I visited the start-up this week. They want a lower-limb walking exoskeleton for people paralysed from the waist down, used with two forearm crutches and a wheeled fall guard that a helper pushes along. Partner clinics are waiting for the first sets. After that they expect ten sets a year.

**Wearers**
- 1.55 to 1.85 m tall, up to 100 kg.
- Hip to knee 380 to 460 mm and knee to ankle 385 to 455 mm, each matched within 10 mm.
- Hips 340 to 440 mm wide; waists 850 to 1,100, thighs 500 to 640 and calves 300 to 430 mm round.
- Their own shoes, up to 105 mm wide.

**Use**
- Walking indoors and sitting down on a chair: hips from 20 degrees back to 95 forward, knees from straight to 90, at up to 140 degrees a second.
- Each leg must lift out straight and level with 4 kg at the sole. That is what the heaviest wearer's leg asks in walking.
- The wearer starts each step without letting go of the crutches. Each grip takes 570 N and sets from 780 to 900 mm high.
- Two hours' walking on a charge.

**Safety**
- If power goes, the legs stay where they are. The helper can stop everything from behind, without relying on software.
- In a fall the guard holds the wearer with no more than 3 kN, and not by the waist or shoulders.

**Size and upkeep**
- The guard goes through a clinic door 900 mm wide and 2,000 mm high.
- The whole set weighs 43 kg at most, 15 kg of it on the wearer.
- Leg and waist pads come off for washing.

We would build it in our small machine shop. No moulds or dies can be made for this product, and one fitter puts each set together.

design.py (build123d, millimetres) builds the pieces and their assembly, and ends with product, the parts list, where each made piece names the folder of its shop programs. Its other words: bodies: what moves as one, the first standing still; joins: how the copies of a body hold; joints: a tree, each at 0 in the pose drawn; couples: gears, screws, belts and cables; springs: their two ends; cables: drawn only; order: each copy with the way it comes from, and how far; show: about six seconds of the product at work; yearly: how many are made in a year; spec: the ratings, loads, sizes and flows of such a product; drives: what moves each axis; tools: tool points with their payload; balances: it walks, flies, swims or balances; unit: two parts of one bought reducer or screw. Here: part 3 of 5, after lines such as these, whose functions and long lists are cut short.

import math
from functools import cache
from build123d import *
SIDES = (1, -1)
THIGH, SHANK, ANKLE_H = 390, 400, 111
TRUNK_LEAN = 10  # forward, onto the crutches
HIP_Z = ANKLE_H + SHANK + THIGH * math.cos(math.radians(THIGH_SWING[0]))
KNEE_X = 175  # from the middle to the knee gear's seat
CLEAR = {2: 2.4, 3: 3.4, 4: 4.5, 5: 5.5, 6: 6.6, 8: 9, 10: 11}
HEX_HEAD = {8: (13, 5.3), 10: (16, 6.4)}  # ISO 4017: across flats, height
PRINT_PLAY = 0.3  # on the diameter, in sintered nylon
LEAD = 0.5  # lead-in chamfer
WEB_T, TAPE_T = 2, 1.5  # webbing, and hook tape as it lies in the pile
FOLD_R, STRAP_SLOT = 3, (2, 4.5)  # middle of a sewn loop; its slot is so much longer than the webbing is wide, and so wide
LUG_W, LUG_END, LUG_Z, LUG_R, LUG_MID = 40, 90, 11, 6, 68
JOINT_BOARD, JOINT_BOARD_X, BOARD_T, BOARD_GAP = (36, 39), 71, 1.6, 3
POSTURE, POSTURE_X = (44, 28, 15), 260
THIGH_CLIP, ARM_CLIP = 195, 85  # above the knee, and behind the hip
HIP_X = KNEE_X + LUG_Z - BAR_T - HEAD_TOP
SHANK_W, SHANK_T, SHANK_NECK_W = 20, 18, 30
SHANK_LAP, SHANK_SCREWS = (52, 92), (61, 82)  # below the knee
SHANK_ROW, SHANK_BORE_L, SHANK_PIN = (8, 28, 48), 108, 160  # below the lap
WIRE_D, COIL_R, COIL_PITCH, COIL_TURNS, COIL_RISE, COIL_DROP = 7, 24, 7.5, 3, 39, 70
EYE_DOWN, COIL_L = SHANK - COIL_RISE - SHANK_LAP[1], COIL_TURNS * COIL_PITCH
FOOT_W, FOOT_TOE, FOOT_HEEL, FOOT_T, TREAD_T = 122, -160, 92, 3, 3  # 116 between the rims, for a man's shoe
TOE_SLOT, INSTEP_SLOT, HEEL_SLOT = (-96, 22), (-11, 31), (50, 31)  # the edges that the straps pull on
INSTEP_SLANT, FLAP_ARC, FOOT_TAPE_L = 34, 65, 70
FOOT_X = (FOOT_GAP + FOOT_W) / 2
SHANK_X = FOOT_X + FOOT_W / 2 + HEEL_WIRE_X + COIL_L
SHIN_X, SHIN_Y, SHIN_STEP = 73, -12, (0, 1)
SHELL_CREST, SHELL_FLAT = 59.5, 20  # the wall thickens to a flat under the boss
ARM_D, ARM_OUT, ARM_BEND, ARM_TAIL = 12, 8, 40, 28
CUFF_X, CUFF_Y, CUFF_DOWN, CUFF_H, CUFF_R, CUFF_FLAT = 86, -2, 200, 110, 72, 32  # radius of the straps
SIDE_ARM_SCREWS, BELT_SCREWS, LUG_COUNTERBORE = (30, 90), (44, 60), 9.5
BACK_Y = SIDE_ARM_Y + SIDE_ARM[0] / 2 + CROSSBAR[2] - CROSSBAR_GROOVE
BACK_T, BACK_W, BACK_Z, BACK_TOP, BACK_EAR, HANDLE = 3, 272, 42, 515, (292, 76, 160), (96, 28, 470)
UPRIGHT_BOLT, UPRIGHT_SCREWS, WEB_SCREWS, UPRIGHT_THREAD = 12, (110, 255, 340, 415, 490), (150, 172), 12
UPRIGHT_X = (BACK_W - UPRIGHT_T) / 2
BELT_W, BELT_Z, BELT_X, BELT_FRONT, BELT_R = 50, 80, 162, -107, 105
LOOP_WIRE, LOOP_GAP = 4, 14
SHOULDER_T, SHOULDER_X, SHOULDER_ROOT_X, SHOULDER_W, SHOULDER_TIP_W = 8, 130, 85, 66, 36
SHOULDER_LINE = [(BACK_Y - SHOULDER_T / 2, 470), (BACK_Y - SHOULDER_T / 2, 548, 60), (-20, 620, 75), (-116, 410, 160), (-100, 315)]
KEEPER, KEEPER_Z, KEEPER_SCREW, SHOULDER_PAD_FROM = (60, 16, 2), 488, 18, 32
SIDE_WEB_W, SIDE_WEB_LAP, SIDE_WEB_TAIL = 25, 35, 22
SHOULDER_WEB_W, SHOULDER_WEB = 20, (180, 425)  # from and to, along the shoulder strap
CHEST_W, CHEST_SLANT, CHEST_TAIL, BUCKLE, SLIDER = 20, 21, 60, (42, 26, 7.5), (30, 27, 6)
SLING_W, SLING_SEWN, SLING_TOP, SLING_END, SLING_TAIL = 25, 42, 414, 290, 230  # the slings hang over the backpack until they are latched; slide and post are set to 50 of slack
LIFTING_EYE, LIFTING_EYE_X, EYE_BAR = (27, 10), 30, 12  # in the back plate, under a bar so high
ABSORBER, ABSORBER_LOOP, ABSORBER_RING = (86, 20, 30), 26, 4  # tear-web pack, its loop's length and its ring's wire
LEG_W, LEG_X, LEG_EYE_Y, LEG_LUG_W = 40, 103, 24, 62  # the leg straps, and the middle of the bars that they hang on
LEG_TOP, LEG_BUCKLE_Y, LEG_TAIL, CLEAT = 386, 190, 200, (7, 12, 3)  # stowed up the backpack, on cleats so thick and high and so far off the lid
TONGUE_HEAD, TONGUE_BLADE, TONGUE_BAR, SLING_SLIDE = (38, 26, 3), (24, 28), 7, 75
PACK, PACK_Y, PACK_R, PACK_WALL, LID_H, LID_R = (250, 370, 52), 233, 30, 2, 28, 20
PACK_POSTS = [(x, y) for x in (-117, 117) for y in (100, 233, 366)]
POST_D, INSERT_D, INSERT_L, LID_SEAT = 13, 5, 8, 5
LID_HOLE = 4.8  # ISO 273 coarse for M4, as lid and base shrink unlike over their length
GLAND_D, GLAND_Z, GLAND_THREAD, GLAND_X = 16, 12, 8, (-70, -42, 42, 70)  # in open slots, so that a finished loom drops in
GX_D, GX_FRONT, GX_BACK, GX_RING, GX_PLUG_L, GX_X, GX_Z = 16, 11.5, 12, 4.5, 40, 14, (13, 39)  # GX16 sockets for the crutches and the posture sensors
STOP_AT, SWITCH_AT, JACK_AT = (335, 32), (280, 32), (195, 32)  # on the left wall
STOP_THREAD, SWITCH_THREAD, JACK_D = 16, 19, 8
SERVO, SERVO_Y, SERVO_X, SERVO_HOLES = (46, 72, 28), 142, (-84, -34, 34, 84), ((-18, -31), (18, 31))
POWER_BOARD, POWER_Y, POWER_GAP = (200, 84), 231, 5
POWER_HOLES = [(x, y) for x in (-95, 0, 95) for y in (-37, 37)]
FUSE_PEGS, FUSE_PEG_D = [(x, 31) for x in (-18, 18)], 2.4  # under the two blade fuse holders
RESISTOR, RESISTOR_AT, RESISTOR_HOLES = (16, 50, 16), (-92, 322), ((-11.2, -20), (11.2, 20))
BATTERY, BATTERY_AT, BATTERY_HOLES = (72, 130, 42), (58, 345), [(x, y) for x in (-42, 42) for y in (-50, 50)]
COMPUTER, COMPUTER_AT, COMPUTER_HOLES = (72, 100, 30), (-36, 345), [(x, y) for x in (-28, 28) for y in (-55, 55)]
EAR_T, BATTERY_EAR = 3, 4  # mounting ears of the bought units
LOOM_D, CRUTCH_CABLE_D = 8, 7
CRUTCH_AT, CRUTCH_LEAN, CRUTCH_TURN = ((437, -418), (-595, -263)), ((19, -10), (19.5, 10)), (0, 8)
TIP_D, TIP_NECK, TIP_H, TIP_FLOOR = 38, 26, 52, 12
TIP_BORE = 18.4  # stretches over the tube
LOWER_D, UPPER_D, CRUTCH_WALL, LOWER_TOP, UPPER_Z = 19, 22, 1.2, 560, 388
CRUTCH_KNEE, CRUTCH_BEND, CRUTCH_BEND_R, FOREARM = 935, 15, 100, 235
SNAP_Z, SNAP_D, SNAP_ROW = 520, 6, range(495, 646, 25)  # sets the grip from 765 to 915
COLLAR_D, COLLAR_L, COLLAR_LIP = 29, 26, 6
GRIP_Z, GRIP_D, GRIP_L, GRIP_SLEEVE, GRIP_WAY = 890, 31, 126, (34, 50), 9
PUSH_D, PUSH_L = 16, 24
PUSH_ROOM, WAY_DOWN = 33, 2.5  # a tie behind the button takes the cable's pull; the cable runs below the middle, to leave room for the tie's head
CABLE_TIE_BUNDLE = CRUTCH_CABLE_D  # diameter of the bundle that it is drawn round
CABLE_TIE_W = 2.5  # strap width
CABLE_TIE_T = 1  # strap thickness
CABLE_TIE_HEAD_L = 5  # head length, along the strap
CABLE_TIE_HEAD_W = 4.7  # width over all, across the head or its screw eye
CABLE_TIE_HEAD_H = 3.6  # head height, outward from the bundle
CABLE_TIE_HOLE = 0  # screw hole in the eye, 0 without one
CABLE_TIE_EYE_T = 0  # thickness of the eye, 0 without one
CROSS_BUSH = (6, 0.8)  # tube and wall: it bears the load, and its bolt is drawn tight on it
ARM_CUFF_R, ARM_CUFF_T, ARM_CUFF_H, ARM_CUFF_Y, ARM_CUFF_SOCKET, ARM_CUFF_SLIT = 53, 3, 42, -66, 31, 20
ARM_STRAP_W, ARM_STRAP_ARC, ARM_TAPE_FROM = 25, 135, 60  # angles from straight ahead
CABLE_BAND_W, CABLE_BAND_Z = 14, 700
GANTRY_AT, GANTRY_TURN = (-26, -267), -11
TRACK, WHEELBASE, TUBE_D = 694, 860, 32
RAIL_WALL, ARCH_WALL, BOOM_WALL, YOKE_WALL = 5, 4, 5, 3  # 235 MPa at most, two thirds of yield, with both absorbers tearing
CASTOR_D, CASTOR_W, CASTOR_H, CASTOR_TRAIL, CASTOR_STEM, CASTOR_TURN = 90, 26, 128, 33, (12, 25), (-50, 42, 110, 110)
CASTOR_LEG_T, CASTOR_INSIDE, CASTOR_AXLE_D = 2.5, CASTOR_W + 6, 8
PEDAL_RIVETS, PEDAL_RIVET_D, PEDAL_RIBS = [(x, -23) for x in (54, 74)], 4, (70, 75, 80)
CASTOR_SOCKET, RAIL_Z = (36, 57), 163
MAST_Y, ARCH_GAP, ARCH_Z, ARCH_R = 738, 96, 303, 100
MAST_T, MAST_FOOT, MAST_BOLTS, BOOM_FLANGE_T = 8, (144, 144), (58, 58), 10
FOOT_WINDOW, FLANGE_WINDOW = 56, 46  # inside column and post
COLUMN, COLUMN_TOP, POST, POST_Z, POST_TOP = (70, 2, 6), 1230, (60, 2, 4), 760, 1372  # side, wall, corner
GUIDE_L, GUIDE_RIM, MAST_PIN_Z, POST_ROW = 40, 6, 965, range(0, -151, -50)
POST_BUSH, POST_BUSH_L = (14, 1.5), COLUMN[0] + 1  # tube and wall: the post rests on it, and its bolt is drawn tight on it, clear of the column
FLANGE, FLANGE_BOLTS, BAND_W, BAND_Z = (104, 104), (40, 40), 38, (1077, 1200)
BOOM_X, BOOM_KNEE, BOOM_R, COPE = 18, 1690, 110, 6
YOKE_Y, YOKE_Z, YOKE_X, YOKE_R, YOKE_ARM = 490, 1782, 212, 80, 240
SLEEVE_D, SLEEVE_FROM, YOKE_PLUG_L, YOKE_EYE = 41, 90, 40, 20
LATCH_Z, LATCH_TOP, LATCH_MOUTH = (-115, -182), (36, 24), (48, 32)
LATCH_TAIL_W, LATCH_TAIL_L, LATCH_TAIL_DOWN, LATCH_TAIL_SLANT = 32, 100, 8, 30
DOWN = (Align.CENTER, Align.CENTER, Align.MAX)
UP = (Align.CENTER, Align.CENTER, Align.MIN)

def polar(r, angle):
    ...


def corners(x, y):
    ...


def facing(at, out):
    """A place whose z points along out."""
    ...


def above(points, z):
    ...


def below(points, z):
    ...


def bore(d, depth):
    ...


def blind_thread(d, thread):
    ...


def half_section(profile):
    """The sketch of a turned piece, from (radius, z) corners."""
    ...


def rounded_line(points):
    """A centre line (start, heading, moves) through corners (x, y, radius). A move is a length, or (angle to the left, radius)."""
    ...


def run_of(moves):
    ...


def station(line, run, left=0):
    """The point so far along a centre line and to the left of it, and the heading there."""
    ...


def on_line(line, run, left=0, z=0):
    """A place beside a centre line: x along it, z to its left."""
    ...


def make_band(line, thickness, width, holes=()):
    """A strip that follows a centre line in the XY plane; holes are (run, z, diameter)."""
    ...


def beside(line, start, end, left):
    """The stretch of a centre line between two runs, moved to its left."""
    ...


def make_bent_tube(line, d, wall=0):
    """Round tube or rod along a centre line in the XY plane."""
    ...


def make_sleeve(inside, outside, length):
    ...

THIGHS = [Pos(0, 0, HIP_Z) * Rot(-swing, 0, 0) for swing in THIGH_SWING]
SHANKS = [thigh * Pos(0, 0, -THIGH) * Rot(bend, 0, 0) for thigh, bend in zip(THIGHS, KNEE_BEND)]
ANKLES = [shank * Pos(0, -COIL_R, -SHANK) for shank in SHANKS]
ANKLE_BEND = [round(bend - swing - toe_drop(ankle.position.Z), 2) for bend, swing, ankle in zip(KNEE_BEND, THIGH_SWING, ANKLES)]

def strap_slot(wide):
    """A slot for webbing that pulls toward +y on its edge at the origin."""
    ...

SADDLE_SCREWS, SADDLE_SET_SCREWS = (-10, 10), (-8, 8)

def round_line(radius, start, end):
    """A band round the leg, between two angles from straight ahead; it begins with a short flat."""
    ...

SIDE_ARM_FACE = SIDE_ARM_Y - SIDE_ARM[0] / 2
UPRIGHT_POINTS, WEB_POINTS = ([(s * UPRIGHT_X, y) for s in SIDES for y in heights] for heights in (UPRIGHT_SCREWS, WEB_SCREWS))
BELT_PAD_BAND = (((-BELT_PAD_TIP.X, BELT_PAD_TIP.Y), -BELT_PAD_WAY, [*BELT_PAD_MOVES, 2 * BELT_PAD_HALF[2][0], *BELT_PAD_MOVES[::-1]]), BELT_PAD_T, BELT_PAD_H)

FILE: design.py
def make_belt_pad():
    return make_band(*BELT_PAD_BAND)


def make_wire_loop(long, wide, wire):
    """A welded loop in the XZ plane for webbing so wide; its bars lie so far apart."""
    with BuildPart() as loop:
        with BuildSketch(Plane.XZ, mode=Mode.PRIVATE) as path:
            RectangleRounded(long, wide + 2 * wire + 2, wire)
        with BuildSketch(Plane.XY * Pos(long / 2, 0)):
            Circle(wire / 2)
        sweep(path=path.sketch.wire())
    return loop.part


def make_belt_loop():
    return make_wire_loop(LOOP_GAP + LOOP_WIRE, BELT_W, LOOP_WIRE)


SHOULDER = rounded_line(SHOULDER_LINE)  # in the plane of (y, z)
SHOULDER_L = run_of(SHOULDER[2])
SHOULDER_HOLES = [(KEEPER_Z - SHOULDER_LINE[0][1], SHOULDER_ROOT_X + s * KEEPER_SCREW) for s in SIDES]


def shoulder_edges(run):
    """The strap's two edges, from the middle of the back: it swings out over the shoulder, and tapers to its tip."""
    def ease(start, end):
        share = min(max((run - start) / (end - start), 0), 1)
        return share * share * (3 - 2 * share)
    middle = SHOULDER_ROOT_X + (SHOULDER_X - SHOULDER_ROOT_X) * ease(35, 260) + (UPRIGHT_X - SHOULDER_X) * ease(SHOULDER_L - 150, SHOULDER_L)
    wide = SHOULDER_W + (SHOULDER_TIP_W - SHOULDER_W) * ease(SHOULDER_L - 130, SHOULDER_L + 20)
    return middle - wide / 2, middle + wide / 2


def make_shoulder_layer(side, start, outside, thickness):
    """One layer of the padded strap, from so far along it and so far to the left of its centre line."""
    sections = []
    for k in range(61):
        run = start + (SHOULDER_L - start) * k / 60
        inner, outer = (side * z for z in shoulder_edges(run))
        sections.append(Face(Wire.make_polygon([on_line(SHOULDER, run, outside + t, z).position for t, z in ((thickness, inner), (thickness, outer), (0, outer), (0, inner))])))
    with BuildPart() as layer:
        loft(sections)
    return layer.part


def make_shoulder_strap(side):
    with BuildPart() as strap:
        add(make_shoulder_layer(side, 0, -SHOULDER_T / 2, WEB_T))
        with Locations(*[on_line(SHOULDER, run, z=side * z) for run, z in SHOULDER_HOLES]):
            Cylinder(CLEAR[4] / 2, SHOULDER_T + 2, mode=Mode.SUBTRACT)
    return strap.part


def make_left_shoulder_strap():
    return make_shoulder_strap(1)


def make_right_shoulder_strap():
    return make_shoulder_strap(-1)


def make_left_shoulder_pad():
    return make_shoulder_layer(1, SHOULDER_PAD_FROM, WEB_T - SHOULDER_T / 2, SHOULDER_T - WEB_T)


def make_right_shoulder_pad():
    return make_shoulder_layer(-1, SHOULDER_PAD_FROM, WEB_T - SHOULDER_T / 2, SHOULDER_T - WEB_T)


SHOULDER_WEB_BAND = (beside(SHOULDER, *SHOULDER_WEB, -(SHOULDER_T + WEB_T) / 2), WEB_T, SHOULDER_WEB_W)


def make_shoulder_webbing():
    """Sewn along the shoulder strap, under the chest strap's slide."""
    return make_band(*SHOULDER_WEB_BAND)


def keeper_outline():
    with BuildSketch() as outline:
        SlotOverall(*KEEPER[:2])
        with Locations(*[(s * KEEPER_SCREW, 0) for s in SIDES]):
            Circle(CLEAR[4] / 2, mode=Mode.SUBTRACT)
    return outline.sketch


def make_strap_keeper():
    with BuildPart() as keeper:
        extrude(keeper_outline(), KEEPER[2])
    return keeper.part


WEB_START, WEB_WAY = station(SHOULDER, SHOULDER_L - SIDE_WEB_LAP, -(SHOULDER_T + WEB_T) / 2)
WEB_KNEE = WEB_START + Vector(*polar(SIDE_WEB_LAP + 62, WEB_WAY))
WEB_FOOT = BACK_Y - WEB_T / 2
WEB_END = WEB_SCREWS[0] - SIDE_WEB_TAIL
SIDE_WEB_LINE = rounded_line([(WEB_START.X, WEB_START.Y), (WEB_KNEE.X, WEB_KNEE.Y, 45), (WEB_FOOT, WEB_SCREWS[1] + 24, 8), (WEB_FOOT, WEB_END)])
SIDE_WEB_BAND = (SIDE_WEB_LINE, WEB_T, SIDE_WEB_W, [(run_of(SIDE_WEB_LINE[2]) - (y - WEB_END), 0, CLEAR[4]) for y in WEB_SCREWS])


def make_side_webbing():
    return make_band(*SIDE_WEB_BAND)


CHEST_HALF = SHOULDER_X / math.cos(math.radians(CHEST_SLANT))
CHEST_L = round(CHEST_HALF + 24 - BUCKLE[0] / 2 + 8)


def chest_outline(long):
    with BuildSketch() as outline:
        Rectangle(long, CHEST_W, align=(Align.MIN, Align.CENTER))
    return outline.sketch


def make_chest_strap(long=CHEST_L):
    with BuildPart() as strap:
        extrude(chest_outline(long), WEB_T)
    return strap.part


def make_chest_tail():
    """The chest strap's loose end, drawn as a piece of its own"""
    return make_chest_strap(CHEST_TAIL)


def make_chest_buckle():
    """Side-release buckle, closed; each strap ends in a slot."""
    with BuildPart() as buckle:
        Box(*BUCKLE)
        fillet(buckle.edges().filter_by(Axis.Z), 3)
        with Locations(*[(0, s * (BUCKLE[1] / 2 + 4)) for s in SIDES]):
            Hole(7)
        with Locations(*[(s * BUCKLE[0] / 2, 0) for s in SIDES]):
            Box(16, CHEST_W + 0.4, WEB_T, mode=Mode.SUBTRACT)
    return buckle.part


@cache
def make_ladder_lock(wide, second=0):
    """A three-bar slide on webbing, which runs along x at z = 0; a second layer may run so far above it."""
    with BuildPart() as lock:
        with BuildSketch(Plane.XY.offset(-WEB_T / 2 - 1.2)):
            RectangleRounded(SLIDER[0], wide + 7, 3)
            with Locations(*[(s * SLIDER[0] / 4.6, 0) for s in SIDES]):
                Rectangle(SLIDER[0] / 3.6, wide + 0.4, mode=Mode.SUBTRACT)
        extrude(amount=SLIDER[2] + second)
        with Locations(*above([(0, 0)], 0), *above([(0, 0)], second)):
            Box(SLIDER[0], wide + 0.4, WEB_T, mode=Mode.SUBTRACT)
    return lock.part


# The fall line, seen from the side: x runs rearward from the back plate, y up. Leg strap -> back plate -> absorber -> sling -> tongue -> the guard's latch.
LID_TOP, EYE_LOOP_R = PACK[2] + LID_H, (EYE_BAR + WEB_T) / 2 + 0.3
SLING_OUT = LID_TOP + 2 * FOLD_R + 1.5
SLING_BAND = (((SLING_OUT - 2 * FOLD_R, SLING_END + SLING_SEWN), -90, [SLING_SEWN, (180, FOLD_R), SLING_TOP - SLING_END, (-180, FOLD_R), SLING_TAIL]), WEB_T, SLING_W)
ABSORBER_FROM = Vector(-BACK_T / 2, BACK_TOP - EYE_BAR / 2)
ABSORBER_SPAN = Vector(SLING_OUT + FOLD_R, SLING_TOP) - ABSORBER_FROM


def make_absorber_strap():
    """The absorber's own loop, along x from the middle of the eye's bar. It is hitched through the eye, and drawn as a plain turn"""
    return make_band(((ABSORBER_LOOP, EYE_LOOP_R), 180, [ABSORBER_LOOP, (180, EYE_LOOP_R), ABSORBER_LOOP]), WEB_T, SLING_W)


def make_absorber_pack():
    """The folded tear-web in its sleeve, and the ring that takes the sling."""
    with BuildPart() as pack:
        with BuildSketch(Plane.YZ.offset(ABSORBER_LOOP)):
            RectangleRounded(*ABSORBER[1:], 3)
        extrude(amount=ABSORBER[0])
        long = ABSORBER_SPAN.length - ABSORBER_LOOP - ABSORBER[0] + ABSORBER_RING
        with Locations((ABSORBER_SPAN.length - long / 2, 0, 0)):
            add(make_wire_loop(long, SLING_W, ABSORBER_RING))
    return pack.part


def make_sling():
    """Sewn round the tongue's bar, and drawn back through the absorber's ring and the slide."""
    return make_band(*SLING_BAND)


LEG_IN, LEG_BEND = LID_TOP + CLEAT[2] - WEB_T / 2, 26
LEG_OUT = LEG_IN + CLEAT[0] + WEB_T + 1
LEG_FOLD_R = (LEG_OUT - LEG_IN) / 2


def leg_line():
    """From the buckle up round the cleat, down under the backpack, round the lug's bar, and back up through the buckle."""
    start, upper, lower, lap = LEG_BUCKLE_Y - SLIDER[0], LEG_EYE_Y + EYE_LOOP_R, LEG_EYE_Y - EYE_LOOP_R, LEG_OUT + 2 * FOLD_R
    inward = rounded_line([(LEG_IN, LEG_TOP), (LEG_IN, upper, LEG_BEND), (-BACK_T / 2, upper)])
    outward = rounded_line([(-BACK_T / 2, lower), (lap, lower, LEG_BEND + 2 * EYE_LOOP_R), (lap, LEG_BUCKLE_Y + LEG_TAIL)])
    return (LEG_OUT, start), 90, [LEG_TOP - start, (180, LEG_FOLD_R), *inward[2], (180, EYE_LOOP_R), *outward[2]]


LEG_BAND = (leg_line(), WEB_T, LEG_W)


def make_leg_strap():
    """In use it runs from its lug under the buttock, up between the legs, over the groin and round the hip
    back to the lug, and is buckled at 700 to 1050 round; a caught wearer sits in it."""
    return make_band(*LEG_BAND)


def make_belt_latch_tongue():
    """Hangs on its bar, whose lower edge is at the origin."""
    wide, high, thick = TONGUE_HEAD
    with BuildPart() as tongue:
        with BuildSketch():
            with Locations((0, TONGUE_BAR)):
                RectangleRounded(wide, high, 5, align=(Align.CENTER, Align.MAX))
                RectangleRounded(TONGUE_BLADE[0], high + TONGUE_BLADE[1], 5, align=(Align.CENTER, Align.MAX))
            add(strap_slot(SLING_W), mode=Mode.SUBTRACT)
            with Locations((0, TONGUE_BAR - high - TONGUE_BLADE[1] / 2)):  # the latch's pawl drops in here
                RectangleRounded(12, 12, 2, mode=Mode.SUBTRACT)
        extrude(amount=thick)
    return tongue.part


# ---- Backpack
PACK_FOOT = PACK_Y - PACK[1] / 2
GLAND_PLACES = [facing((x, PACK_FOOT, GLAND_Z), (0, -1, 0)) for x in GLAND_X]
GX_PLACES = [facing((-s * GX_X, PACK_FOOT + PACK_WALL, z), (0, -1, 0)) for z in GX_Z for s in SIDES]  # crutches, then posture sensors
STOP_PLACE, SWITCH_PLACE, JACK_PLACE = (facing((-PACK[0] / 2, *at), (-1, 0, 0)) for at in (STOP_AT, SWITCH_AT, JACK_AT))


def pack_outline(inset, z):
    with BuildSketch(Plane.XY.offset(z)) as outline:
        with Locations((0, PACK_Y)):
            RectangleRounded(PACK[0] - 2 * inset, PACK[1] - 2 * inset, PACK_R - inset)
    return outline.sketch


def make_pack_base():
    """A wall that stands on the back plate, with posts for the screws."""
    with BuildPart() as base:
        extrude(pack_outline(0, 0), PACK[2])
        extrude(pack_outline(PACK_WALL, 0), PACK[2], mode=Mode.SUBTRACT)
        with Locations(*PACK_POSTS):
            Cylinder(POST_D / 2, PACK[2], align=UP)
        for places, d in ((GLAND_PLACES, GLAND_D), ([STOP_PLACE], STOP_THREAD), ([SWITCH_PLACE], SWITCH_THREAD), ([JACK_PLACE], JACK_D)):
            with Locations(*places):
                bore(d + PRINT_PLAY, PACK_WALL)
        with Locations(*[(x, PACK_FOOT) for x in GLAND_X]):
            Box(GLAND_D + PRINT_PLAY, PACK_WALL, GLAND_Z, align=(Align.CENTER, Align.MIN, Align.MIN), mode=Mode.SUBTRACT)
        with Locations(*GX_PLACES):
            Cylinder((GX_D + PRINT_PLAY) / 2, PACK_WALL, align=UP, mode=Mode.SUBTRACT)
        with Locations(*above(PACK_POSTS, PACK[2]), *below(PACK_POSTS, 0)):
            bore(INSERT_D, INSERT_L + 2)
    return base.part


def make_pack_lid():
    with BuildPart(mode=Mode.PRIVATE) as skin:
        extrude(pack_outline(0, 0), LID_H)
        fillet(skin.edges().group_by(Axis.Z)[-1], LID_R)
    with BuildPart(mode=Mode.PRIVATE) as room:
        extrude(pack_outline(PACK_WALL, 0), LID_H - PACK_WALL)
        fillet(room.edges().group_by(Axis.Z)[-1], LID_R - PACK_WALL)
        with Locations(*PACK_POSTS):
            Cylinder(POST_D / 2, LID_H, align=UP, mode=Mode.SUBTRACT)
    with BuildPart() as lid:
        add(skin.part)
        add(room.part, mode=Mode.SUBTRACT)
        with Locations(*above(PACK_POSTS, LID_H)):
            bore(LID_HOLE, LID_H)
            bore(8.2, LID_H - LID_SEAT)
        with BuildSketch(Plane.XY.offset(LID_H)):  # air comes in over the servo drives and leaves over the computer
            with Locations((0, SERVO_Y - 20), (0, COMPUTER_AT[1] + 20)):
                with GridLocations(12, 0, 13, 1):
                    SlotOverall(40, 4, rotation=90)
        extrude(amount=-PACK_WALL, mode=Mode.SUBTRACT)
        for s in SIDES:  # cleats, open to the outside, for the stowed leg straps
            root = s * (LEG_X - LEG_W / 2 - 1)
            with BuildSketch(Plane.YZ.offset(root)):
                with Locations((LEG_TOP + (CLEAT[0] - CLEAT[1]) / 2, LID_H + CLEAT[2] + (CLEAT[0] + 1) / 2)):
                    SlotOverall(CLEAT[1], CLEAT[0])
            extrude(amount=s * (LEG_W + 2))
            with BuildSketch(Plane.YZ.offset(root)):
                with Locations((LEG_TOP + (CLEAT[0] - CLEAT[1]) / 2, LID_H - PACK_WALL / 2)):
                    RectangleRounded(CLEAT[1] + 4, CLEAT[0] + CLEAT[2] + 3, 0.9, align=(Align.CENTER, Align.MIN))
            extrude(amount=-s * 6)
    return lid.part


def make_power_board():
    with BuildPart() as board:
        with BuildSketch():
            RectangleRounded(*POWER_BOARD, 3)
            with Locations(*POWER_HOLES):
                Circle(1.6, mode=Mode.SUBTRACT)
            with Locations(*FUSE_PEGS):
                Circle(FUSE_PEG_D / 2, mode=Mode.SUBTRACT)
        extrude(amount=BOARD_T)
    return board.part


def make_servo_drive():
    wide, long, high = SERVO
    with BuildPart() as servo:
        Box(wide, long, EAR_T, align=UP)
        Box(wide, long - 20, high, align=UP)
        with Locations(*[(s * 5, -s * (long / 2 - 6), EAR_T) for s in SIDES]):  # sockets for the loom below, for power and bus above
            Box(28, 8, 16, align=UP)
        with Locations(*SERVO_HOLES):
            Hole(CLEAR[3] / 2)
    return servo.part


def make_battery():
    with BuildPart() as battery:
        Box(*BATTERY, align=UP)
        fillet(battery.edges().filter_by(Axis.Y).group_by(Axis.Z)[-1], 8)
        with Locations(*[(0, y) for _, y in BATTERY_HOLES[:2]]):
            Box(BATTERY[0] + 24, 14, BATTERY_EAR, align=UP)
        with Locations(*BATTERY_HOLES):
            Hole(CLEAR[4] / 2)
    return battery.part


def make_computer():
    wide, long, high = COMPUTER
    with BuildPart() as computer:
        Box(wide, long + 20, EAR_T, align=UP)
        Box(wide, long, high, align=UP)
        with Locations((0, 0, high)):
            with GridLocations(7, 0, 9, 1):
                Box(4, long, 8, align=DOWN, mode=Mode.SUBTRACT)  # fins
        with Locations(*COMPUTER_HOLES):
            Hole(CLEAR[3] / 2)
    return computer.part


def make_braking_resistor():
    wide, long, high = RESISTOR
    with BuildPart() as resistor:
        Box(wide, long, high, align=UP)
        chamfer(resistor.edges().filter_by(Axis.Y).group_by(Axis.Z)[-1], 3)
        with Locations(*RESISTOR_HOLES):
            Box(8, 10, EAR_T, align=UP)
            Hole(CLEAR[3] / 2)
        with Locations(Location((0, 0, high / 2), (90, 0, 0))):  # terminals
            Cylinder(1.5, long + 20)
    return resistor.part


def make_gx_socket():
    """Its flange lies behind the wall, at z = 0."""
    r = GX_D / 2
    with BuildPart() as socket:
        revolve(half_section([(0, -GX_BACK), (5, -GX_BACK), (5, -7.5), (r, -7.5), (r, -2.5), (9.5, -2.5), (9.5, 0), (r, 0), (r, GX_FRONT, 0.4), (6.6, GX_FRONT), (6.6, 1), (0, 1)]), Axis.Z)
    return socket.part

def make_gx_plug():
    """Drawn plugged in, with its ring screwed onto the socket."""
    r = GX_D / 2
    with BuildPart() as plug:
        revolve(half_section([(0, 1), (6.45, 1), (6.45, GX_FRONT + 0.2), (r, GX_FRONT + 0.2), (r, GX_RING), (9.5, GX_RING), (9.5, 15), (8.5, 15), (8.5, 29), (5.5, 32), (5.5, GX_PLUG_L), (0, GX_PLUG_L)]), Axis.Z)
    return plug.part


def make_gland():
    with BuildPart() as gland:
        with BuildSketch():
            RegularPolygon(10, 6, major_radius=False)
        extrude(amount=4)
        revolve(half_section([(0, -GLAND_THREAD), (GLAND_D / 2, -GLAND_THREAD), (GLAND_D / 2, 6), (10, 6), (10, 22, 3), (0, 22)]), Axis.Z)
        Hole(LOOM_D / 2 + 0.1)
    return gland.part


def make_stop_button():
    with BuildPart() as button:
        revolve(half_section([(0, -32), (7.5, -32), (7.5, -10), (8, -10), (8, 0), (10, 0), (10, 5), (6, 5), (6, 13), (15, 13), (15, 27, 4), (0, 27)]), Axis.Z)
    return button.part


def make_main_switch():
    with BuildPart() as switch:
        revolve(half_section([(0, -30), (8, -30), (8, -14), (9.5, -14), (9.5, 0), (11, 0), (11, 2, 1), (7.5, 2), (7.5, 3.5), (0, 3.5)]), Axis.Z)
    return switch.part


def make_charge_socket():
    with BuildPart() as socket:
        revolve(half_section([(0, -13), (3.25, -13), (3.25, -8), (JACK_D / 2, -8), (JACK_D / 2, 0), (5, 0), (5, 2), (2.8, 2), (2.8, -7), (1, -7), (1, 1), (0, 1)]), Axis.Z)
    return socket.part


# ---- Crutch
UPPER_LINE = rounded_line([(0, UPPER_Z), (0, CRUTCH_KNEE, CRUTCH_BEND_R), (polar(FOREARM, CRUTCH_BEND)[1], CRUTCH_KNEE + polar(FOREARM, CRUTCH_BEND)[0])])  # in the plane of (y, z)
UPPER_L = run_of(UPPER_LINE[2])
CUFF_BOLT = 18  # below the tube's top


def make_crutch_tube():
    with BuildPart() as tube:
        add(make_bent_tube(UPPER_LINE, UPPER_D, CRUTCH_WALL))
        with Locations(*[facing((UPPER_D / 2 + 1, y, 0), (1, 0, 0)) for y in SNAP_ROW]):
            bore(SNAP_D + 0.2, UPPER_D / 2)
        with Locations((0, GRIP_Z, 0), station(UPPER_LINE, UPPER_L - CUFF_BOLT)[0]):
            Cylinder(CROSS_BUSH[0] / 2 + 0.05, UPPER_D + 2, mode=Mode.SUBTRACT)
    return tube.part


def make_crutch_leg():
    with BuildPart() as leg:
        with Locations((0, 0, TIP_FLOOR)):
            add(make_sleeve(LOWER_D - 2 * CRUTCH_WALL, LOWER_D, LOWER_TOP - TIP_FLOOR))
        with Locations(facing((0, LOWER_D / 2 + 1, SNAP_Z), (0, 1, 0))):
            bore(SNAP_D + 0.2, LOWER_D / 2)
    return leg.part


def make_snap_button():
    """A V of spring strip in the leg presses its button out through both tubes."""
    r = LOWER_D / 2 - CRUTCH_WALL - 0.6
    with BuildPart() as button:
        with BuildSketch(Plane.YZ):
            Polygon((r, 5), (r, -8), (0, -38), (-r, -8), (-r, 5), (-r + 0.5, 5), (-r + 0.5, -8), (0, -36), (r - 0.5, -8), (r - 0.5, 5), align=None)
        extrude(amount=3, both=True)
        with Locations(facing((0, r, 0), (0, 1, 0))):
            Cylinder(SNAP_D / 2, UPPER_D / 2 + 2 - r, align=UP)
    return button.part


LOWER_R, UPPER_R = ((d + PRINT_PLAY) / 2 for d in (LOWER_D, UPPER_D))  # bores in the sintered pieces
COLLAR_PROFILE = [(LOWER_R, -COLLAR_LIP), (COLLAR_D / 2, -COLLAR_LIP, 2.5), (COLLAR_D / 2, COLLAR_L - COLLAR_LIP, 1.5), (UPPER_R, COLLAR_L - COLLAR_LIP, LEAD), (UPPER_R, 0), (LOWER_R, 0)]


def make_crutch_collar():
    with BuildPart() as collar:
        revolve(half_section(COLLAR_PROFILE), Axis.Z)
    return collar.part


def make_crutch_tip():
    with BuildPart() as tip:
        revolve(half_section([(0, 0), (TIP_D / 2, 0), (TIP_D / 2, 10), (TIP_D / 2 - 2.5, 13), (TIP_D / 2 - 2.5, 19), (TIP_NECK / 2, 36), (TIP_NECK / 2, TIP_H, 1.5), (TIP_BORE / 2, TIP_H), (TIP_BORE / 2, TIP_FLOOR), (0, TIP_FLOOR)]), Axis.Z)
    return tip.part


GRIP_EXIT = (-32, 26)  # where the button's cable leaves the grip, and the radius of its way
BOLT_FLAT = 15  # seats of the cross bolts, from the tube's axis


def cross_bolt_seats(z):
    with Locations(*[facing((s * BOLT_FLAT, 0, z), (s, 0, 0)) for s in SIDES]):
        bore(CROSS_BUSH[0] + PRINT_PLAY, BOLT_FLAT)
        Cylinder(6, 6, align=UP, mode=Mode.SUBTRACT)


def make_bush(size, length):
    d, wall = size
    return make_sleeve(d - 2 * wall, d, length)


def make_cross_bush():
    return make_bush(CROSS_BUSH, 2 * BOLT_FLAT)


def make_cable_tie_tie():
    r = CABLE_TIE_BUNDLE / 2
    with BuildPart() as tie:
        with Locations((-r - CABLE_TIE_T / 2, 0, -r - CABLE_TIE_HEAD_H / 2)):
            Box(CABLE_TIE_HEAD_L, CABLE_TIE_HEAD_W, CABLE_TIE_HEAD_H)
            fillet(tie.edges().filter_by(Axis.Z), CABLE_TIE_HEAD_L / 5)
            fillet(tie.faces().sort_by(Axis.Z)[0].edges(), CABLE_TIE_T / 3)
            Box(CABLE_TIE_T * 2, CABLE_TIE_W + 0.6, CABLE_TIE_HEAD_H, mode=Mode.SUBTRACT)  # the slot for the tail
            Box(CABLE_TIE_T, CABLE_TIE_W, CABLE_TIE_HEAD_H)  # the tail, cut flush
        with BuildSketch(Plane.XZ):  # the strap leaves the head sideways and comes back down into it
            Circle(r + CABLE_TIE_T)
            with Locations((-(r + CABLE_TIE_T) / 2, -(r + CABLE_TIE_T) / 2)):
                Rectangle(r + CABLE_TIE_T, r + CABLE_TIE_T)
            Circle(r, mode=Mode.SUBTRACT)
            with Locations((-r / 2, -r / 2)):
                Rectangle(r, r, mode=Mode.SUBTRACT)
        extrude(amount=CABLE_TIE_W / 2, both=True)
        if CABLE_TIE_HOLE:  # the screw eye below the head, its back flush with the head's side, so that the tail runs along the wall
            with BuildSketch(Plane((-r - CABLE_TIE_T / 2 - CABLE_TIE_HEAD_L / 2, 0, -r - CABLE_TIE_HEAD_H - CABLE_TIE_HOLE), (0, 1, 0), (1, 0, 0))):
                Circle(CABLE_TIE_HOLE)
                with Locations((0, CABLE_TIE_HOLE / 2 + 0.5)):
                    Rectangle(1.4 * CABLE_TIE_HOLE, CABLE_TIE_HOLE + 1)
                Circle(CABLE_TIE_HOLE / 2, mode=Mode.SUBTRACT)
            extrude(amount=CABLE_TIE_EYE_T)
    return tie.part


def make_crutch_grip():
    r = GRIP_D / 2
    with BuildPart() as grip:
        with BuildSketch():
            with BuildLine():
                Spline((r - 1, -8), (r - 1, -30), (r + 0.5, -68), (r - 1, 22 - GRIP_L), (r + 1.5, 8 - GRIP_L), (r - 4, -GRIP_L))
                Polyline((r - 4, -GRIP_L), (0, -GRIP_L), (0, -8), (r - 1, -8))
            make_face()
        revolve(axis=Axis.Y)
        revolve(half_section([(0, -GRIP_SLEEVE[1] / 2), (GRIP_SLEEVE[0] / 2, -GRIP_SLEEVE[1] / 2, 3), (GRIP_SLEEVE[0] / 2, GRIP_SLEEVE[1] / 2, 3), (0, GRIP_SLEEVE[1] / 2)]), Axis.Z)
        Hole(UPPER_R)
        cross_bolt_seats(0)
        with Locations(facing((0, -GRIP_L, 0), (0, -1, 0))):
            bore(PUSH_D + PRINT_PLAY, PUSH_ROOM)
        with BuildLine(Plane.YZ) as way:
            FilletPolyline((-GRIP_L + PUSH_L, -WAY_DOWN), (GRIP_EXIT[0], -WAY_DOWN), (GRIP_EXIT[0], -GRIP_EXIT[1] - 2 * WAY_DOWN), radius=GRIP_EXIT[1])
        with BuildSketch(Plane.XZ.offset(GRIP_L - PUSH_L)):
            with Locations((0, -WAY_DOWN)):
                Circle(GRIP_WAY / 2)
        sweep(path=way.wire(), mode=Mode.SUBTRACT)
    return grip.part


def make_step_button():
    with BuildPart() as button:
        revolve(half_section([(0, -PUSH_L), (7, -PUSH_L), (7, -10), (PUSH_D / 2, -10), (PUSH_D / 2, 0), (9, 0), (9, 2, 0.8), (6, 2), (6, 3.5, 1), (0, 3.5)]), Axis.Z)
    return button.part


def ring_line(radius, start, end):
    return polar(radius, start - 90), start, [(end - start, radius)]


def make_forearm_cuff():
    """Its socket caps the tube, whose top is at z = 0; the ring is open in front, and has a raised seat for its strap on one side."""
    mid = 3 - ARM_CUFF_H / 2
    with BuildPart() as cuff:
        with BuildSketch(Plane.XY.offset(mid)):
            with Locations((0, ARM_CUFF_Y)):
                Circle(ARM_CUFF_R)
            Circle(ARM_CUFF_SOCKET / 2 + 1)
            with Locations((0, ARM_CUFF_Y)):
                Circle(ARM_CUFF_R - ARM_CUFF_T, mode=Mode.SUBTRACT)
                Rectangle(ARM_CUFF_SLIT, ARM_CUFF_R + 1, align=(Align.CENTER, Align.MAX), mode=Mode.SUBTRACT)
        extrude(amount=ARM_CUFF_H / 2, both=True)
        with Locations((0, ARM_CUFF_Y, mid)):
            add(make_band(ring_line(ARM_CUFF_R, -ARM_STRAP_ARC, -ARM_TAPE_FROM), 2 * TAPE_T, ARM_STRAP_W))
        bore(2 * UPPER_R, ARM_CUFF_H)
        cross_bolt_seats(-CUFF_BOLT)
    return cuff.part


FOREARM_BAND = (round_line(ARM_CUFF_R + TAPE_T + WEB_T / 2, -ARM_STRAP_ARC, ARM_STRAP_ARC), WEB_T, ARM_STRAP_W)


def make_forearm_strap():
    """Fast on one side of the opening; on the other its pile peels off the hook tape, and lets the arm out in a fall."""
    return make_band(*FOREARM_BAND)


def make_forearm_tape():
    return make_band(ring_line(ARM_CUFF_R + TAPE_T / 2, ARM_TAPE_FROM, ARM_STRAP_ARC), TAPE_T, ARM_STRAP_W)


CABLE_BAND_Y = -(UPPER_D + CRUTCH_CABLE_D) / 2


def make_cable_band():
    """Holds the cable to the crutch's tube."""
    with BuildPart() as band:
        with BuildSketch():
            Circle(UPPER_D / 2 + WEB_T)
            with Locations((0, CABLE_BAND_Y)):
                Circle(CRUTCH_CABLE_D / 2 + WEB_T)
            Circle(UPPER_D / 2, mode=Mode.SUBTRACT)
            with Locations((0, CABLE_BAND_Y / 2)):
                SlotCenterToCenter(-CABLE_BAND_Y, CRUTCH_CABLE_D, rotation=90, mode=Mode.SUBTRACT)
        extrude(amount=CABLE_BAND_W / 2, both=True)
    return band.part


# ---- Fall guard
def make_castor_head():
    with BuildPart() as head:
        revolve(half_section([(0, -10), (8.5, -10), (8.5, -8), (6, -8), (6, -5), (24, -5), (24, 0, 2), (CASTOR_STEM[0] / 2, 0), (CASTOR_STEM[0] / 2, CASTOR_STEM[1], 1), (0, CASTOR_STEM[1])]), Axis.Z)
    return head.part


AXLE = Location((CASTOR_TRAIL, 0, CASTOR_D / 2 - CASTOR_H), (90, 0, 0))
PEDAL_PINS = [Location((x, 0, z), (90, 0, 0)) for x, z in PEDAL_RIVETS]


def make_castor_fork():
    inner, t, top = CASTOR_INSIDE / 2, CASTOR_LEG_T, -5.2
    with BuildPart() as fork:
        with Locations((0, 0, top)):
            Cylinder(27, 14, align=DOWN)
            Hole(6.1)
        with Locations((0, 0, top - 6)):  # bead round the ball race
            Torus(26, 3)
        with Locations((0, 0, top - t)):
            bore(48, 14)
        with BuildSketch(Plane.XZ):  # the legs trail back to the axle
            Polygon((-21, top - 12), (38, top - 12), (46, top - 30), (CASTOR_TRAIL + 11, AXLE.position.Z), (CASTOR_TRAIL, AXLE.position.Z - 11), (CASTOR_TRAIL - 11, AXLE.position.Z - 5), (-14, top - 38), align=None)
        extrude(amount=inner + t, both=True)
        with Locations((0, 0, top - 14)):
            Box(CASTOR_D + CASTOR_TRAIL, 2 * inner, CASTOR_H, align=DOWN, mode=Mode.SUBTRACT)
        with BuildSketch(Plane.XZ):  # brake pedal, released
            Polygon((26, top - 6), (62, top - 6), (68, top - 12), (84, top - 10), (94, top - 17), (92, top - 21), (66, top - 24), (36, top - 24), (26, top - 14), align=None)
        extrude(amount=inner + 1, both=True)
        with Locations(*[Location((x, 0, top - 12 + (x - 68) / 8), (90, 0, 0)) for x in PEDAL_RIBS]):  # ribs on its tread
            Cylinder(1.2, 2 * inner)
        for places, d in (([AXLE], CASTOR_AXLE_D), (PEDAL_PINS, PEDAL_RIVET_D)):
            with Locations(*places):
                Cylinder(d / 2, 2 * CASTOR_INSIDE, mode=Mode.SUBTRACT)
    return fork.part


def make_castor_axle():
    """A bolt with a domed nut."""
    half = CASTOR_INSIDE / 2 + CASTOR_LEG_T
    with BuildPart() as axle:
        Cylinder(CASTOR_AXLE_D / 2, 2 * half)
        with BuildSketch(Plane.XY.offset(half), Plane.XY.offset(-half - HEX_HEAD[8][1])):
            RegularPolygon(HEX_HEAD[8][0] / 2, 6, major_radius=False)
        extrude(amount=HEX_HEAD[8][1])
        with Locations((0, 0, half + HEX_HEAD[8][1])):
            Sphere(HEX_HEAD[8][0] / 2 - 0.5, arc_size1=0, align=UP)
    return axle.part


def make_castor_rivet():
    r, half, head = PEDAL_RIVET_D / 2, CASTOR_INSIDE / 2 + 1, PEDAL_RIVET_D
    with BuildPart() as rivet:
        revolve(half_section([(0, -half - 2), (head, -half - 2, 1.5), (head, -half), (r, -half), (r, half), (head, half), (head, half + 2, 1.5), (0, half + 2)]), Axis.Z)
    return rivet.part


def make_castor_wheel():
    with BuildPart() as wheel:
        with Locations(AXLE):
            Cylinder(CASTOR_D / 2, CASTOR_W)
            fillet(wheel.edges().filter_by(GeomType.CIRCLE), 0.35 * CASTOR_W)
            Cylinder(0.36 * CASTOR_D, CASTOR_W, mode=Mode.SUBTRACT)
            Cylinder(0.36 * CASTOR_D, 0.7 * CASTOR_W)
            Cylinder(9, CASTOR_W + 5.6)
            Cylinder(4.1, CASTOR_W + 6, mode=Mode.SUBTRACT)
    return wheel.part


SOCKET_PROFILE = [(0, 0), (CASTOR_SOCKET[0] / 2, 0, 1), (CASTOR_SOCKET[0] / 2, CASTOR_SOCKET[1], 1.5), (0, CASTOR_SOCKET[1])]
SOCKET_THREAD = CASTOR_STEM[1] + 3


def make_castor_socket():
    with BuildPart() as socket:
        revolve(half_section(SOCKET_PROFILE), Axis.Z)
        with Locations(*below([(0, 0)], 0)):
            blind_thread(CASTOR_STEM[0], SOCKET_THREAD)
    return socket.part


RAIL_GAP = 10  # the rail's ends stop so far from the sockets' axes


def make_rail():
    """Both ends are coped to the castor sockets."""
    with BuildPart() as rail:
        add(make_bent_tube(((0, RAIL_GAP), 90, [WHEELBASE - 2 * RAIL_GAP]), TUBE_D, RAIL_WALL))
        with Locations((0, 0), (0, WHEELBASE)):
            Hole(CASTOR_SOCKET[0] / 2)
    return rail.part


ARCH_LINE = rounded_line([(-TRACK / 2, RAIL_Z + COPE), (-TRACK / 2, ARCH_Z, ARCH_R), (TRACK / 2, ARCH_Z, ARCH_R), (TRACK / 2, RAIL_Z + COPE)])  # in the plane of (x, z)


def make_arch():
    with BuildPart() as arch:
        add(make_bent_tube(ARCH_LINE, TUBE_D, ARCH_WALL))
        with Locations(*[(s * TRACK / 2, RAIL_Z) for s in SIDES]):
            Hole(TUBE_D / 2)
    return arch.part


def mast_plate_blank(size, bolts, window, tapped):
    with BuildSketch() as blank:
        RectangleRounded(*size, 8)
        if window:
            RectangleRounded(window, window, 8, mode=Mode.SUBTRACT)
        else:
            with Locations(*[(s * BOOM_X, 0) for s in SIDES]):  # vents for the tubes that are welded on
                Circle(5, mode=Mode.SUBTRACT)
        if not tapped:
            with Locations(*corners(*bolts)):
                Circle(CLEAR[8] / 2, mode=Mode.SUBTRACT)
    return blank.sketch


def make_mast_plate(size, bolts, window, tapped, thickness=MAST_T):
    with BuildPart() as plate:
        extrude(mast_plate_blank(size, bolts, window, tapped), thickness)
        if tapped:
            with Locations(*corners(*bolts)):
                Hole(4)
    return plate.part


def make_base_plate():
    return make_mast_plate(MAST_FOOT, MAST_BOLTS, FOOT_WINDOW, True)


def make_column_foot():
    return make_mast_plate(MAST_FOOT, MAST_BOLTS, FOOT_WINDOW, False)


def make_post_flange():
    return make_mast_plate(FLANGE, FLANGE_BOLTS, FLANGE_WINDOW, True)


def make_boom_flange():
    return make_mast_plate(FLANGE, FLANGE_BOLTS, 0, False, BOOM_FLANGE_T)


BASE_Z = ARCH_Z + TUBE_D / 2
COLUMN_Z, BOOM_Z = BASE_Z + 2 * MAST_T, POST_TOP + MAST_T + BOOM_FLANGE_T
POST_HOLES = [MAST_PIN_Z + z for z in POST_ROW]


def make_square_tube(size, start, end, holes):
    side, wall, corner = size
    with BuildPart() as tube:
        with BuildSketch(Plane.XY.offset(start)):
            RectangleRounded(side, side, corner)
            RectangleRounded(side - 2 * wall, side - 2 * wall, corner - wall, mode=Mode.SUBTRACT)
        extrude(amount=end - start)
        with Locations(*[facing((0, 0, z), (0, 1, 0)) for z in holes]):
            Cylinder(POST_BUSH[0] / 2 + 0.1, side, mode=Mode.SUBTRACT)
    return tube.part


def make_post_bush():
    return make_bush(POST_BUSH, POST_BUSH_L)


def make_column():
    return make_square_tube(COLUMN, COLUMN_Z, COLUMN_TOP, [MAST_PIN_Z])


def make_post():
    return make_square_tube(POST, POST_Z, POST_TOP, POST_HOLES)


def make_post_guide():
    """Lines the column's mouth."""
    inside = COLUMN[0] - 2 * COLUMN[1]
    with BuildPart() as guide:
        with BuildSketch():
            RectangleRounded(COLUMN[0] + 2, COLUMN[0] + 2, COLUMN[2])
        extrude(amount=GUIDE_RIM)
        with BuildSketch():
            RectangleRounded(inside - 0.5, inside - 0.5, COLUMN[2] - COLUMN[1])
        extrude(amount=-GUIDE_L)
        with BuildSketch():
            RectangleRounded(POST[0] + 0.5, POST[0] + 0.5, POST[2])
        extrude(amount=GUIDE_L, both=True, mode=Mode.SUBTRACT)
    return guide.part


BAND_HALF, BAND_R = (COLUMN[0] + WEB_T) / 2, COLUMN[2] + WEB_T / 2
COLUMN_BAND = (rounded_line([(1, BAND_HALF), *[(x * BAND_HALF, y * BAND_HALF, BAND_R) for x, y in ((1, 1), (1, -1), (-1, -1), (-1, 1))], (-1, BAND_HALF)]), WEB_T, BAND_W)


def make_column_band():
    return make_band(*COLUMN_BAND)


BOOM_TIP = Vector(YOKE_Y, YOKE_Z) + (Vector(MAST_Y, BOOM_KNEE) - Vector(YOKE_Y, YOKE_Z)).normalized() * COPE
BOOM_LINE = rounded_line([(MAST_Y, BOOM_Z), (MAST_Y, BOOM_KNEE, BOOM_R), (BOOM_TIP.X, BOOM_TIP.Y)])  # in the plane of (y, z)


def make_boom():
    with BuildPart() as boom:
        add(make_bent_tube(BOOM_LINE, TUBE_D, BOOM_WALL))
        with Locations((YOKE_Y, YOKE_Z)):
            Hole(TUBE_D / 2)
    return boom.part


YOKE_LINE = rounded_line([(-YOKE_X, -YOKE_ARM), (-YOKE_X, 0, YOKE_R), (YOKE_X, 0, YOKE_R), (YOKE_X, -YOKE_ARM)])
YOKE_EYES = [(s * YOKE_X, YOKE_EYE - YOKE_ARM) for s in SIDES]


def make_yoke():
    with BuildPart() as yoke:
        add(make_bent_tube(YOKE_LINE, TUBE_D, YOKE_WALL))
        with Locations(*below(YOKE_EYES, -TUBE_D / 2)):
            bore(CLEAR[8], TUBE_D / 2)
    return yoke.part


def make_yoke_sleeve():
    """Foam tube over the yoke's arm and bend, with a hole for the eye bolt that serves either side."""
    with BuildPart() as sleeve:
        add(make_bent_tube(rounded_line([(YOKE_X, -YOKE_ARM), (YOKE_X, 0, YOKE_R), (SLEEVE_FROM, 0)]), SLEEVE_D, (SLEEVE_D - TUBE_D) / 2))
        with Locations(YOKE_EYES[0]):
            Hole(7.5)
    return sleeve.part


PLUG_PROFILE = [(0, -YOKE_PLUG_L), (TUBE_D / 2 - YOKE_WALL - 0.15, -YOKE_PLUG_L, 1), (TUBE_D / 2 - YOKE_WALL - 0.15, 0), (TUBE_D / 2 + 2, 0), (TUBE_D / 2 + 2, 3, 1), (0, 3)]


def make_yoke_plug():
    """Closes the arm and takes the eye bolt's thread."""
    with BuildPart() as plug:
        revolve(half_section(PLUG_PROFILE), Axis.Z)
        with Locations(facing((0, 0, -YOKE_EYE), (0, 1, 0))):
            Cylinder(4, TUBE_D, mode=Mode.SUBTRACT)
    return plug.part


def make_eye_bolt():
    """Hangs from its seat at z = 0."""
    with BuildPart() as bolt:
        Cylinder(4, 20, align=UP)
        Cylinder(7, 6, align=DOWN)
        with Locations(Location((0, 0, -16), (90, 0, 0))):
            Torus(10, 3)
    return bolt.part


HOOK_R, HOOK_WIRE, HOOK_MOUTH, HOOK_Z = 9, 2.5, 80, (-29.4, -65.2)


def make_hook_arc(start, angle, wire):
    with BuildPart() as arc:
        with BuildSketch(Plane.XY.rotated((start, 0, 0))):
            with Locations((0, HOOK_R)):
                Circle(wire)
        revolve(axis=Axis.X, revolution_arc=angle)
    return arc.part


def make_swivel_hook():
    with BuildPart() as hook:
        with Locations(*[(0, 0, z) for z in HOOK_Z]):
            add(make_hook_arc(HOOK_MOUTH / 2, 360 - HOOK_MOUTH, HOOK_WIRE))
        revolve(half_section([(0, -37), (4, -37), (6.5, -45), (6.5, -50), (4, -52), (7.5, -53), (7.5, -57), (0, -57)]), Axis.Z)
    return hook.part


def make_hook_gate():
    return make_hook_arc(-HOOK_MOUTH / 2, HOOK_MOUTH, HOOK_WIRE - 0.5)


def make_belt_latch_anchor():
    with BuildPart() as anchor:
        with BuildSketch(Plane.XZ):
            with Locations((0, -85)):
                RectangleRounded(36, 35, 6)
            with Locations((0, -77)):
                RectangleRounded(22, 11, 3, mode=Mode.SUBTRACT)
            with Locations((0, -108)):
                Rectangle(24, 14)
        extrude(amount=TONGUE_HEAD[2] / 2, both=True)
    return anchor.part


def make_belt_latch():
    """A sling's tongue goes into its mouth from below."""
    with BuildPart() as latch:
        with BuildSketch(Plane.XY.offset(LATCH_Z[0])):
            RectangleRounded(*LATCH_TOP, 6)
        with BuildSketch(Plane.XY.offset(LATCH_Z[1])):
            RectangleRounded(*LATCH_MOUTH, 6)
        loft()
        with Locations((0, 5, LATCH_Z[1])):
            Box(TONGUE_BLADE[0] + 1, TONGUE_HEAD[2] + 0.6, TONGUE_BLADE[1] + 2, align=UP, mode=Mode.SUBTRACT)
    return latch.part


def make_belt_latch_button():
    with BuildPart() as button:
        with Locations((0, -7, LATCH_Z[1])):
            Box(34, 15, 5, align=DOWN)
        chamfer(button.edges().group_by(Axis.Z)[0], 2)
    return button.part


LATCH_BACK = Plane((0, LATCH_TOP[1] / 2, LATCH_Z[0]), x_dir=(-1, 0, 0), z_dir=(0, LATCH_Z[0] - LATCH_Z[1], (LATCH_MOUTH[1] - LATCH_TOP[1]) / 2)).location
LATCH_TAIL_BAND = (((WEB_T / 2, 0), -90, [LATCH_TAIL_L]), WEB_T, LATCH_TAIL_W)


def make_latch_tail():
    """The pull tab that hangs behind the latch."""
    return make_band(*LATCH_TAIL_BAND)


# ---- Where the copies stand. Drives are numbered left hip, right hip, left knee, right knee; pairs left, right.
def axle(side, x):
    return Plane((side * x, 0, 0), x_dir=(0, 0, 1), z_dir=(side, 0, 0)).location


def within(frames, *places):
    return [frame * place for frame in frames for place in places]


def paired(frames, places):
    return [frame * place for frame, place in zip(frames, places)]


def up(z):
    return Pos(0, 0, z)


TURNED, FLIPPED = (Location(), Rot(0, 0, 180)), (Location(), Rot(0, 180, 0))  # a left piece on the right
OVER, UPRIGHT, SIDEWAYS = Rot(180, 0, 0), Rot(90, 0, 0), Plane.YZ.location
TRUNK = Pos(0, 0, HIP_Z) * Rot(TRUNK_LEAN, 0, 0)
HIPS = [TRUNK * axle(s, HIP_X) for s in SIDES]
KNEES = paired(THIGHS, [up(-THIGH) * axle(s, KNEE_X) for s in SIDES])
CASES = HIPS + KNEES
OUTPUTS = paired(THIGHS, [axle(s, HIP_X) for s in SIDES]) + paired(SHANKS, [axle(s, KNEE_X) for s in SIDES])
SHANK_TOP = Pos(SHANK_X, 0, -SHANK_LAP[1])
SHANK_BARS = paired(SHANKS, [turn * SHANK_TOP for turn in TURNED])
EYES = within(SHANK_BARS, up(-EYE_DOWN))
SADDLE_STEPS = [Pos(SHANK_T / 2, 0, -SHANK_ROW[step] + SADDLE_SCREWS[0]) for step in SHIN_STEP]
SADDLES = paired(SHANK_BARS, SADDLE_STEPS)
ARM_ROOTS = [(SHANK_TOP * step * Pos(ARM_OUT, 0, 0)).position for step in SADDLE_STEPS]
SHINS = paired(SHANKS, [Pos(s * SHIN_X, SHIN_Y, root.Z) * flip for s, root, flip in zip(SIDES, ARM_ROOTS, FLIPPED)])
SHIN_BOSSES = within(SHINS, Pos(0, -SHELL_CREST, 0) * UPRIGHT)
CUFFS = paired(THIGHS, [Pos(s * CUFF_X, CUFF_Y, -CUFF_DOWN) * flip for s, flip in zip(SIDES, FLIPPED)])
COIL_AXES = paired(ANKLES, [Plane((s * SHANK_X, 0, 0), x_dir=(0, 1, 0), z_dir=(-s, 0, 0)).location for s in SIDES])
FEET = paired(ANKLES, [Rot(-bend, 0, 0) * Pos(s * FOOT_X, 0, -ANKLE_H) for s, bend in zip(SIDES, ANKLE_BEND)])
TOES = paired(FEET, [Pos(0, *TOE_SLOT) * UPRIGHT * flip for flip in FLIPPED])
INSTEPS = paired(FEET, [Pos(0, *INSTEP_SLOT) * Rot(90 + INSTEP_SLANT, 0, 0) * flip for flip in FLIPPED])
HEELS = paired(FEET, [Pos(s * FOOT_W / 2, COIL_R, 0) * turn for s, turn in zip(SIDES, TURNED)])
SIDE_ARMS = within([TRUNK * up(LUG_MID)], *FLIPPED)
BACK = TRUNK * Plane((0, BACK_Y + BACK_T, 0), x_dir=(-1, 0, 0), z_dir=(0, 1, 0)).location
CHEST_AT, CHEST_WAY = station(SHOULDER, run_of(SHOULDER[2][:4]) + SHOULDER[2][4] / 2, -(SHOULDER_T + 3 * WEB_T) / 2)
CHEST = TRUNK * Plane((0, CHEST_AT.X, CHEST_AT.Y), x_dir=(1, 0, 0), z_dir=(0, *polar(1, CHEST_WAY - 90))).location * Rot(0, 0, CHEST_SLANT)
SIDE_WEBS = [TRUNK * SIDEWAYS * up(s * UPRIGHT_X) for s in SIDES]
UPRIGHTS = [BACK * SIDEWAYS * up(-s * UPRIGHT_X) for s in SIDES]
SLINGS, LEG_STRAPS = ([BACK * Pos(-s * x, 0, 0) for s in SIDES] for x in (LIFTING_EYE_X, LEG_X))
ABSORBERS = within(SLINGS, Rot(0, -90, 0) * Plane(ABSORBER_FROM, x_dir=ABSORBER_SPAN).location)
STRAP_SEATS = within(SIDE_ARMS, *[facing((x, SIDE_ARM_FACE - WEB_T, 0), (0, -1, 0)) for x in BELT_SCREWS]) + within([BACK], *below(WEB_POINTS, -BACK_T - WEB_T))
ARM_CLIPS = paired(HIPS, [Pos(LUG_MID, -s * ARM_CLIP, LUG_Z) for s in SIDES])
THIGH_CLIPS = paired(KNEES, [Pos(THIGH_CLIP, 0, LUG_Z) * Rot(0, 0, s * 90) for s in SIDES])
POSTURES = paired(KNEES, [Pos(POSTURE_X, 0, LUG_Z) * turn for turn in TURNED])
GX_SOCKETS = within([BACK], *GX_PLACES)
CRUTCH_TILTS = [Rot(-back, 0, 0) * Rot(0, inward, 0) * Rot(0, 0, turn) for (back, inward), turn in zip(CRUTCH_LEAN, CRUTCH_TURN)]
CRUTCHES = [Pos(*at, TIP_D / 2 * math.sqrt(1 - (tilt * up(1)).position.Z ** 2)) * tilt for at, tilt in zip(CRUTCH_AT, CRUTCH_TILTS)]
GRIPS = within(CRUTCHES, up(GRIP_Z))
CRUTCH_TOP = station(UPPER_LINE, UPPER_L)[0]
ARM_CUFFS = within(CRUTCHES, Pos(0, CRUTCH_TOP.X, CRUTCH_TOP.Y) * Rot(-CRUTCH_BEND, 0, 0))
CROSS_BOLTS = [place for grip, cuff in zip(GRIPS, ARM_CUFFS) for place in (grip, cuff * up(-CUFF_BOLT))]
ARM_STRAPS = within(ARM_CUFFS, Pos(0, ARM_CUFF_Y, 3 - ARM_CUFF_H / 2))
CABLE_BAND = CRUTCHES[0] * up(CABLE_BAND_Z) * Rot(0, 0, -90)
GANTRY = Pos(*GANTRY_AT, 0) * Rot(0, 0, GANTRY_TURN)
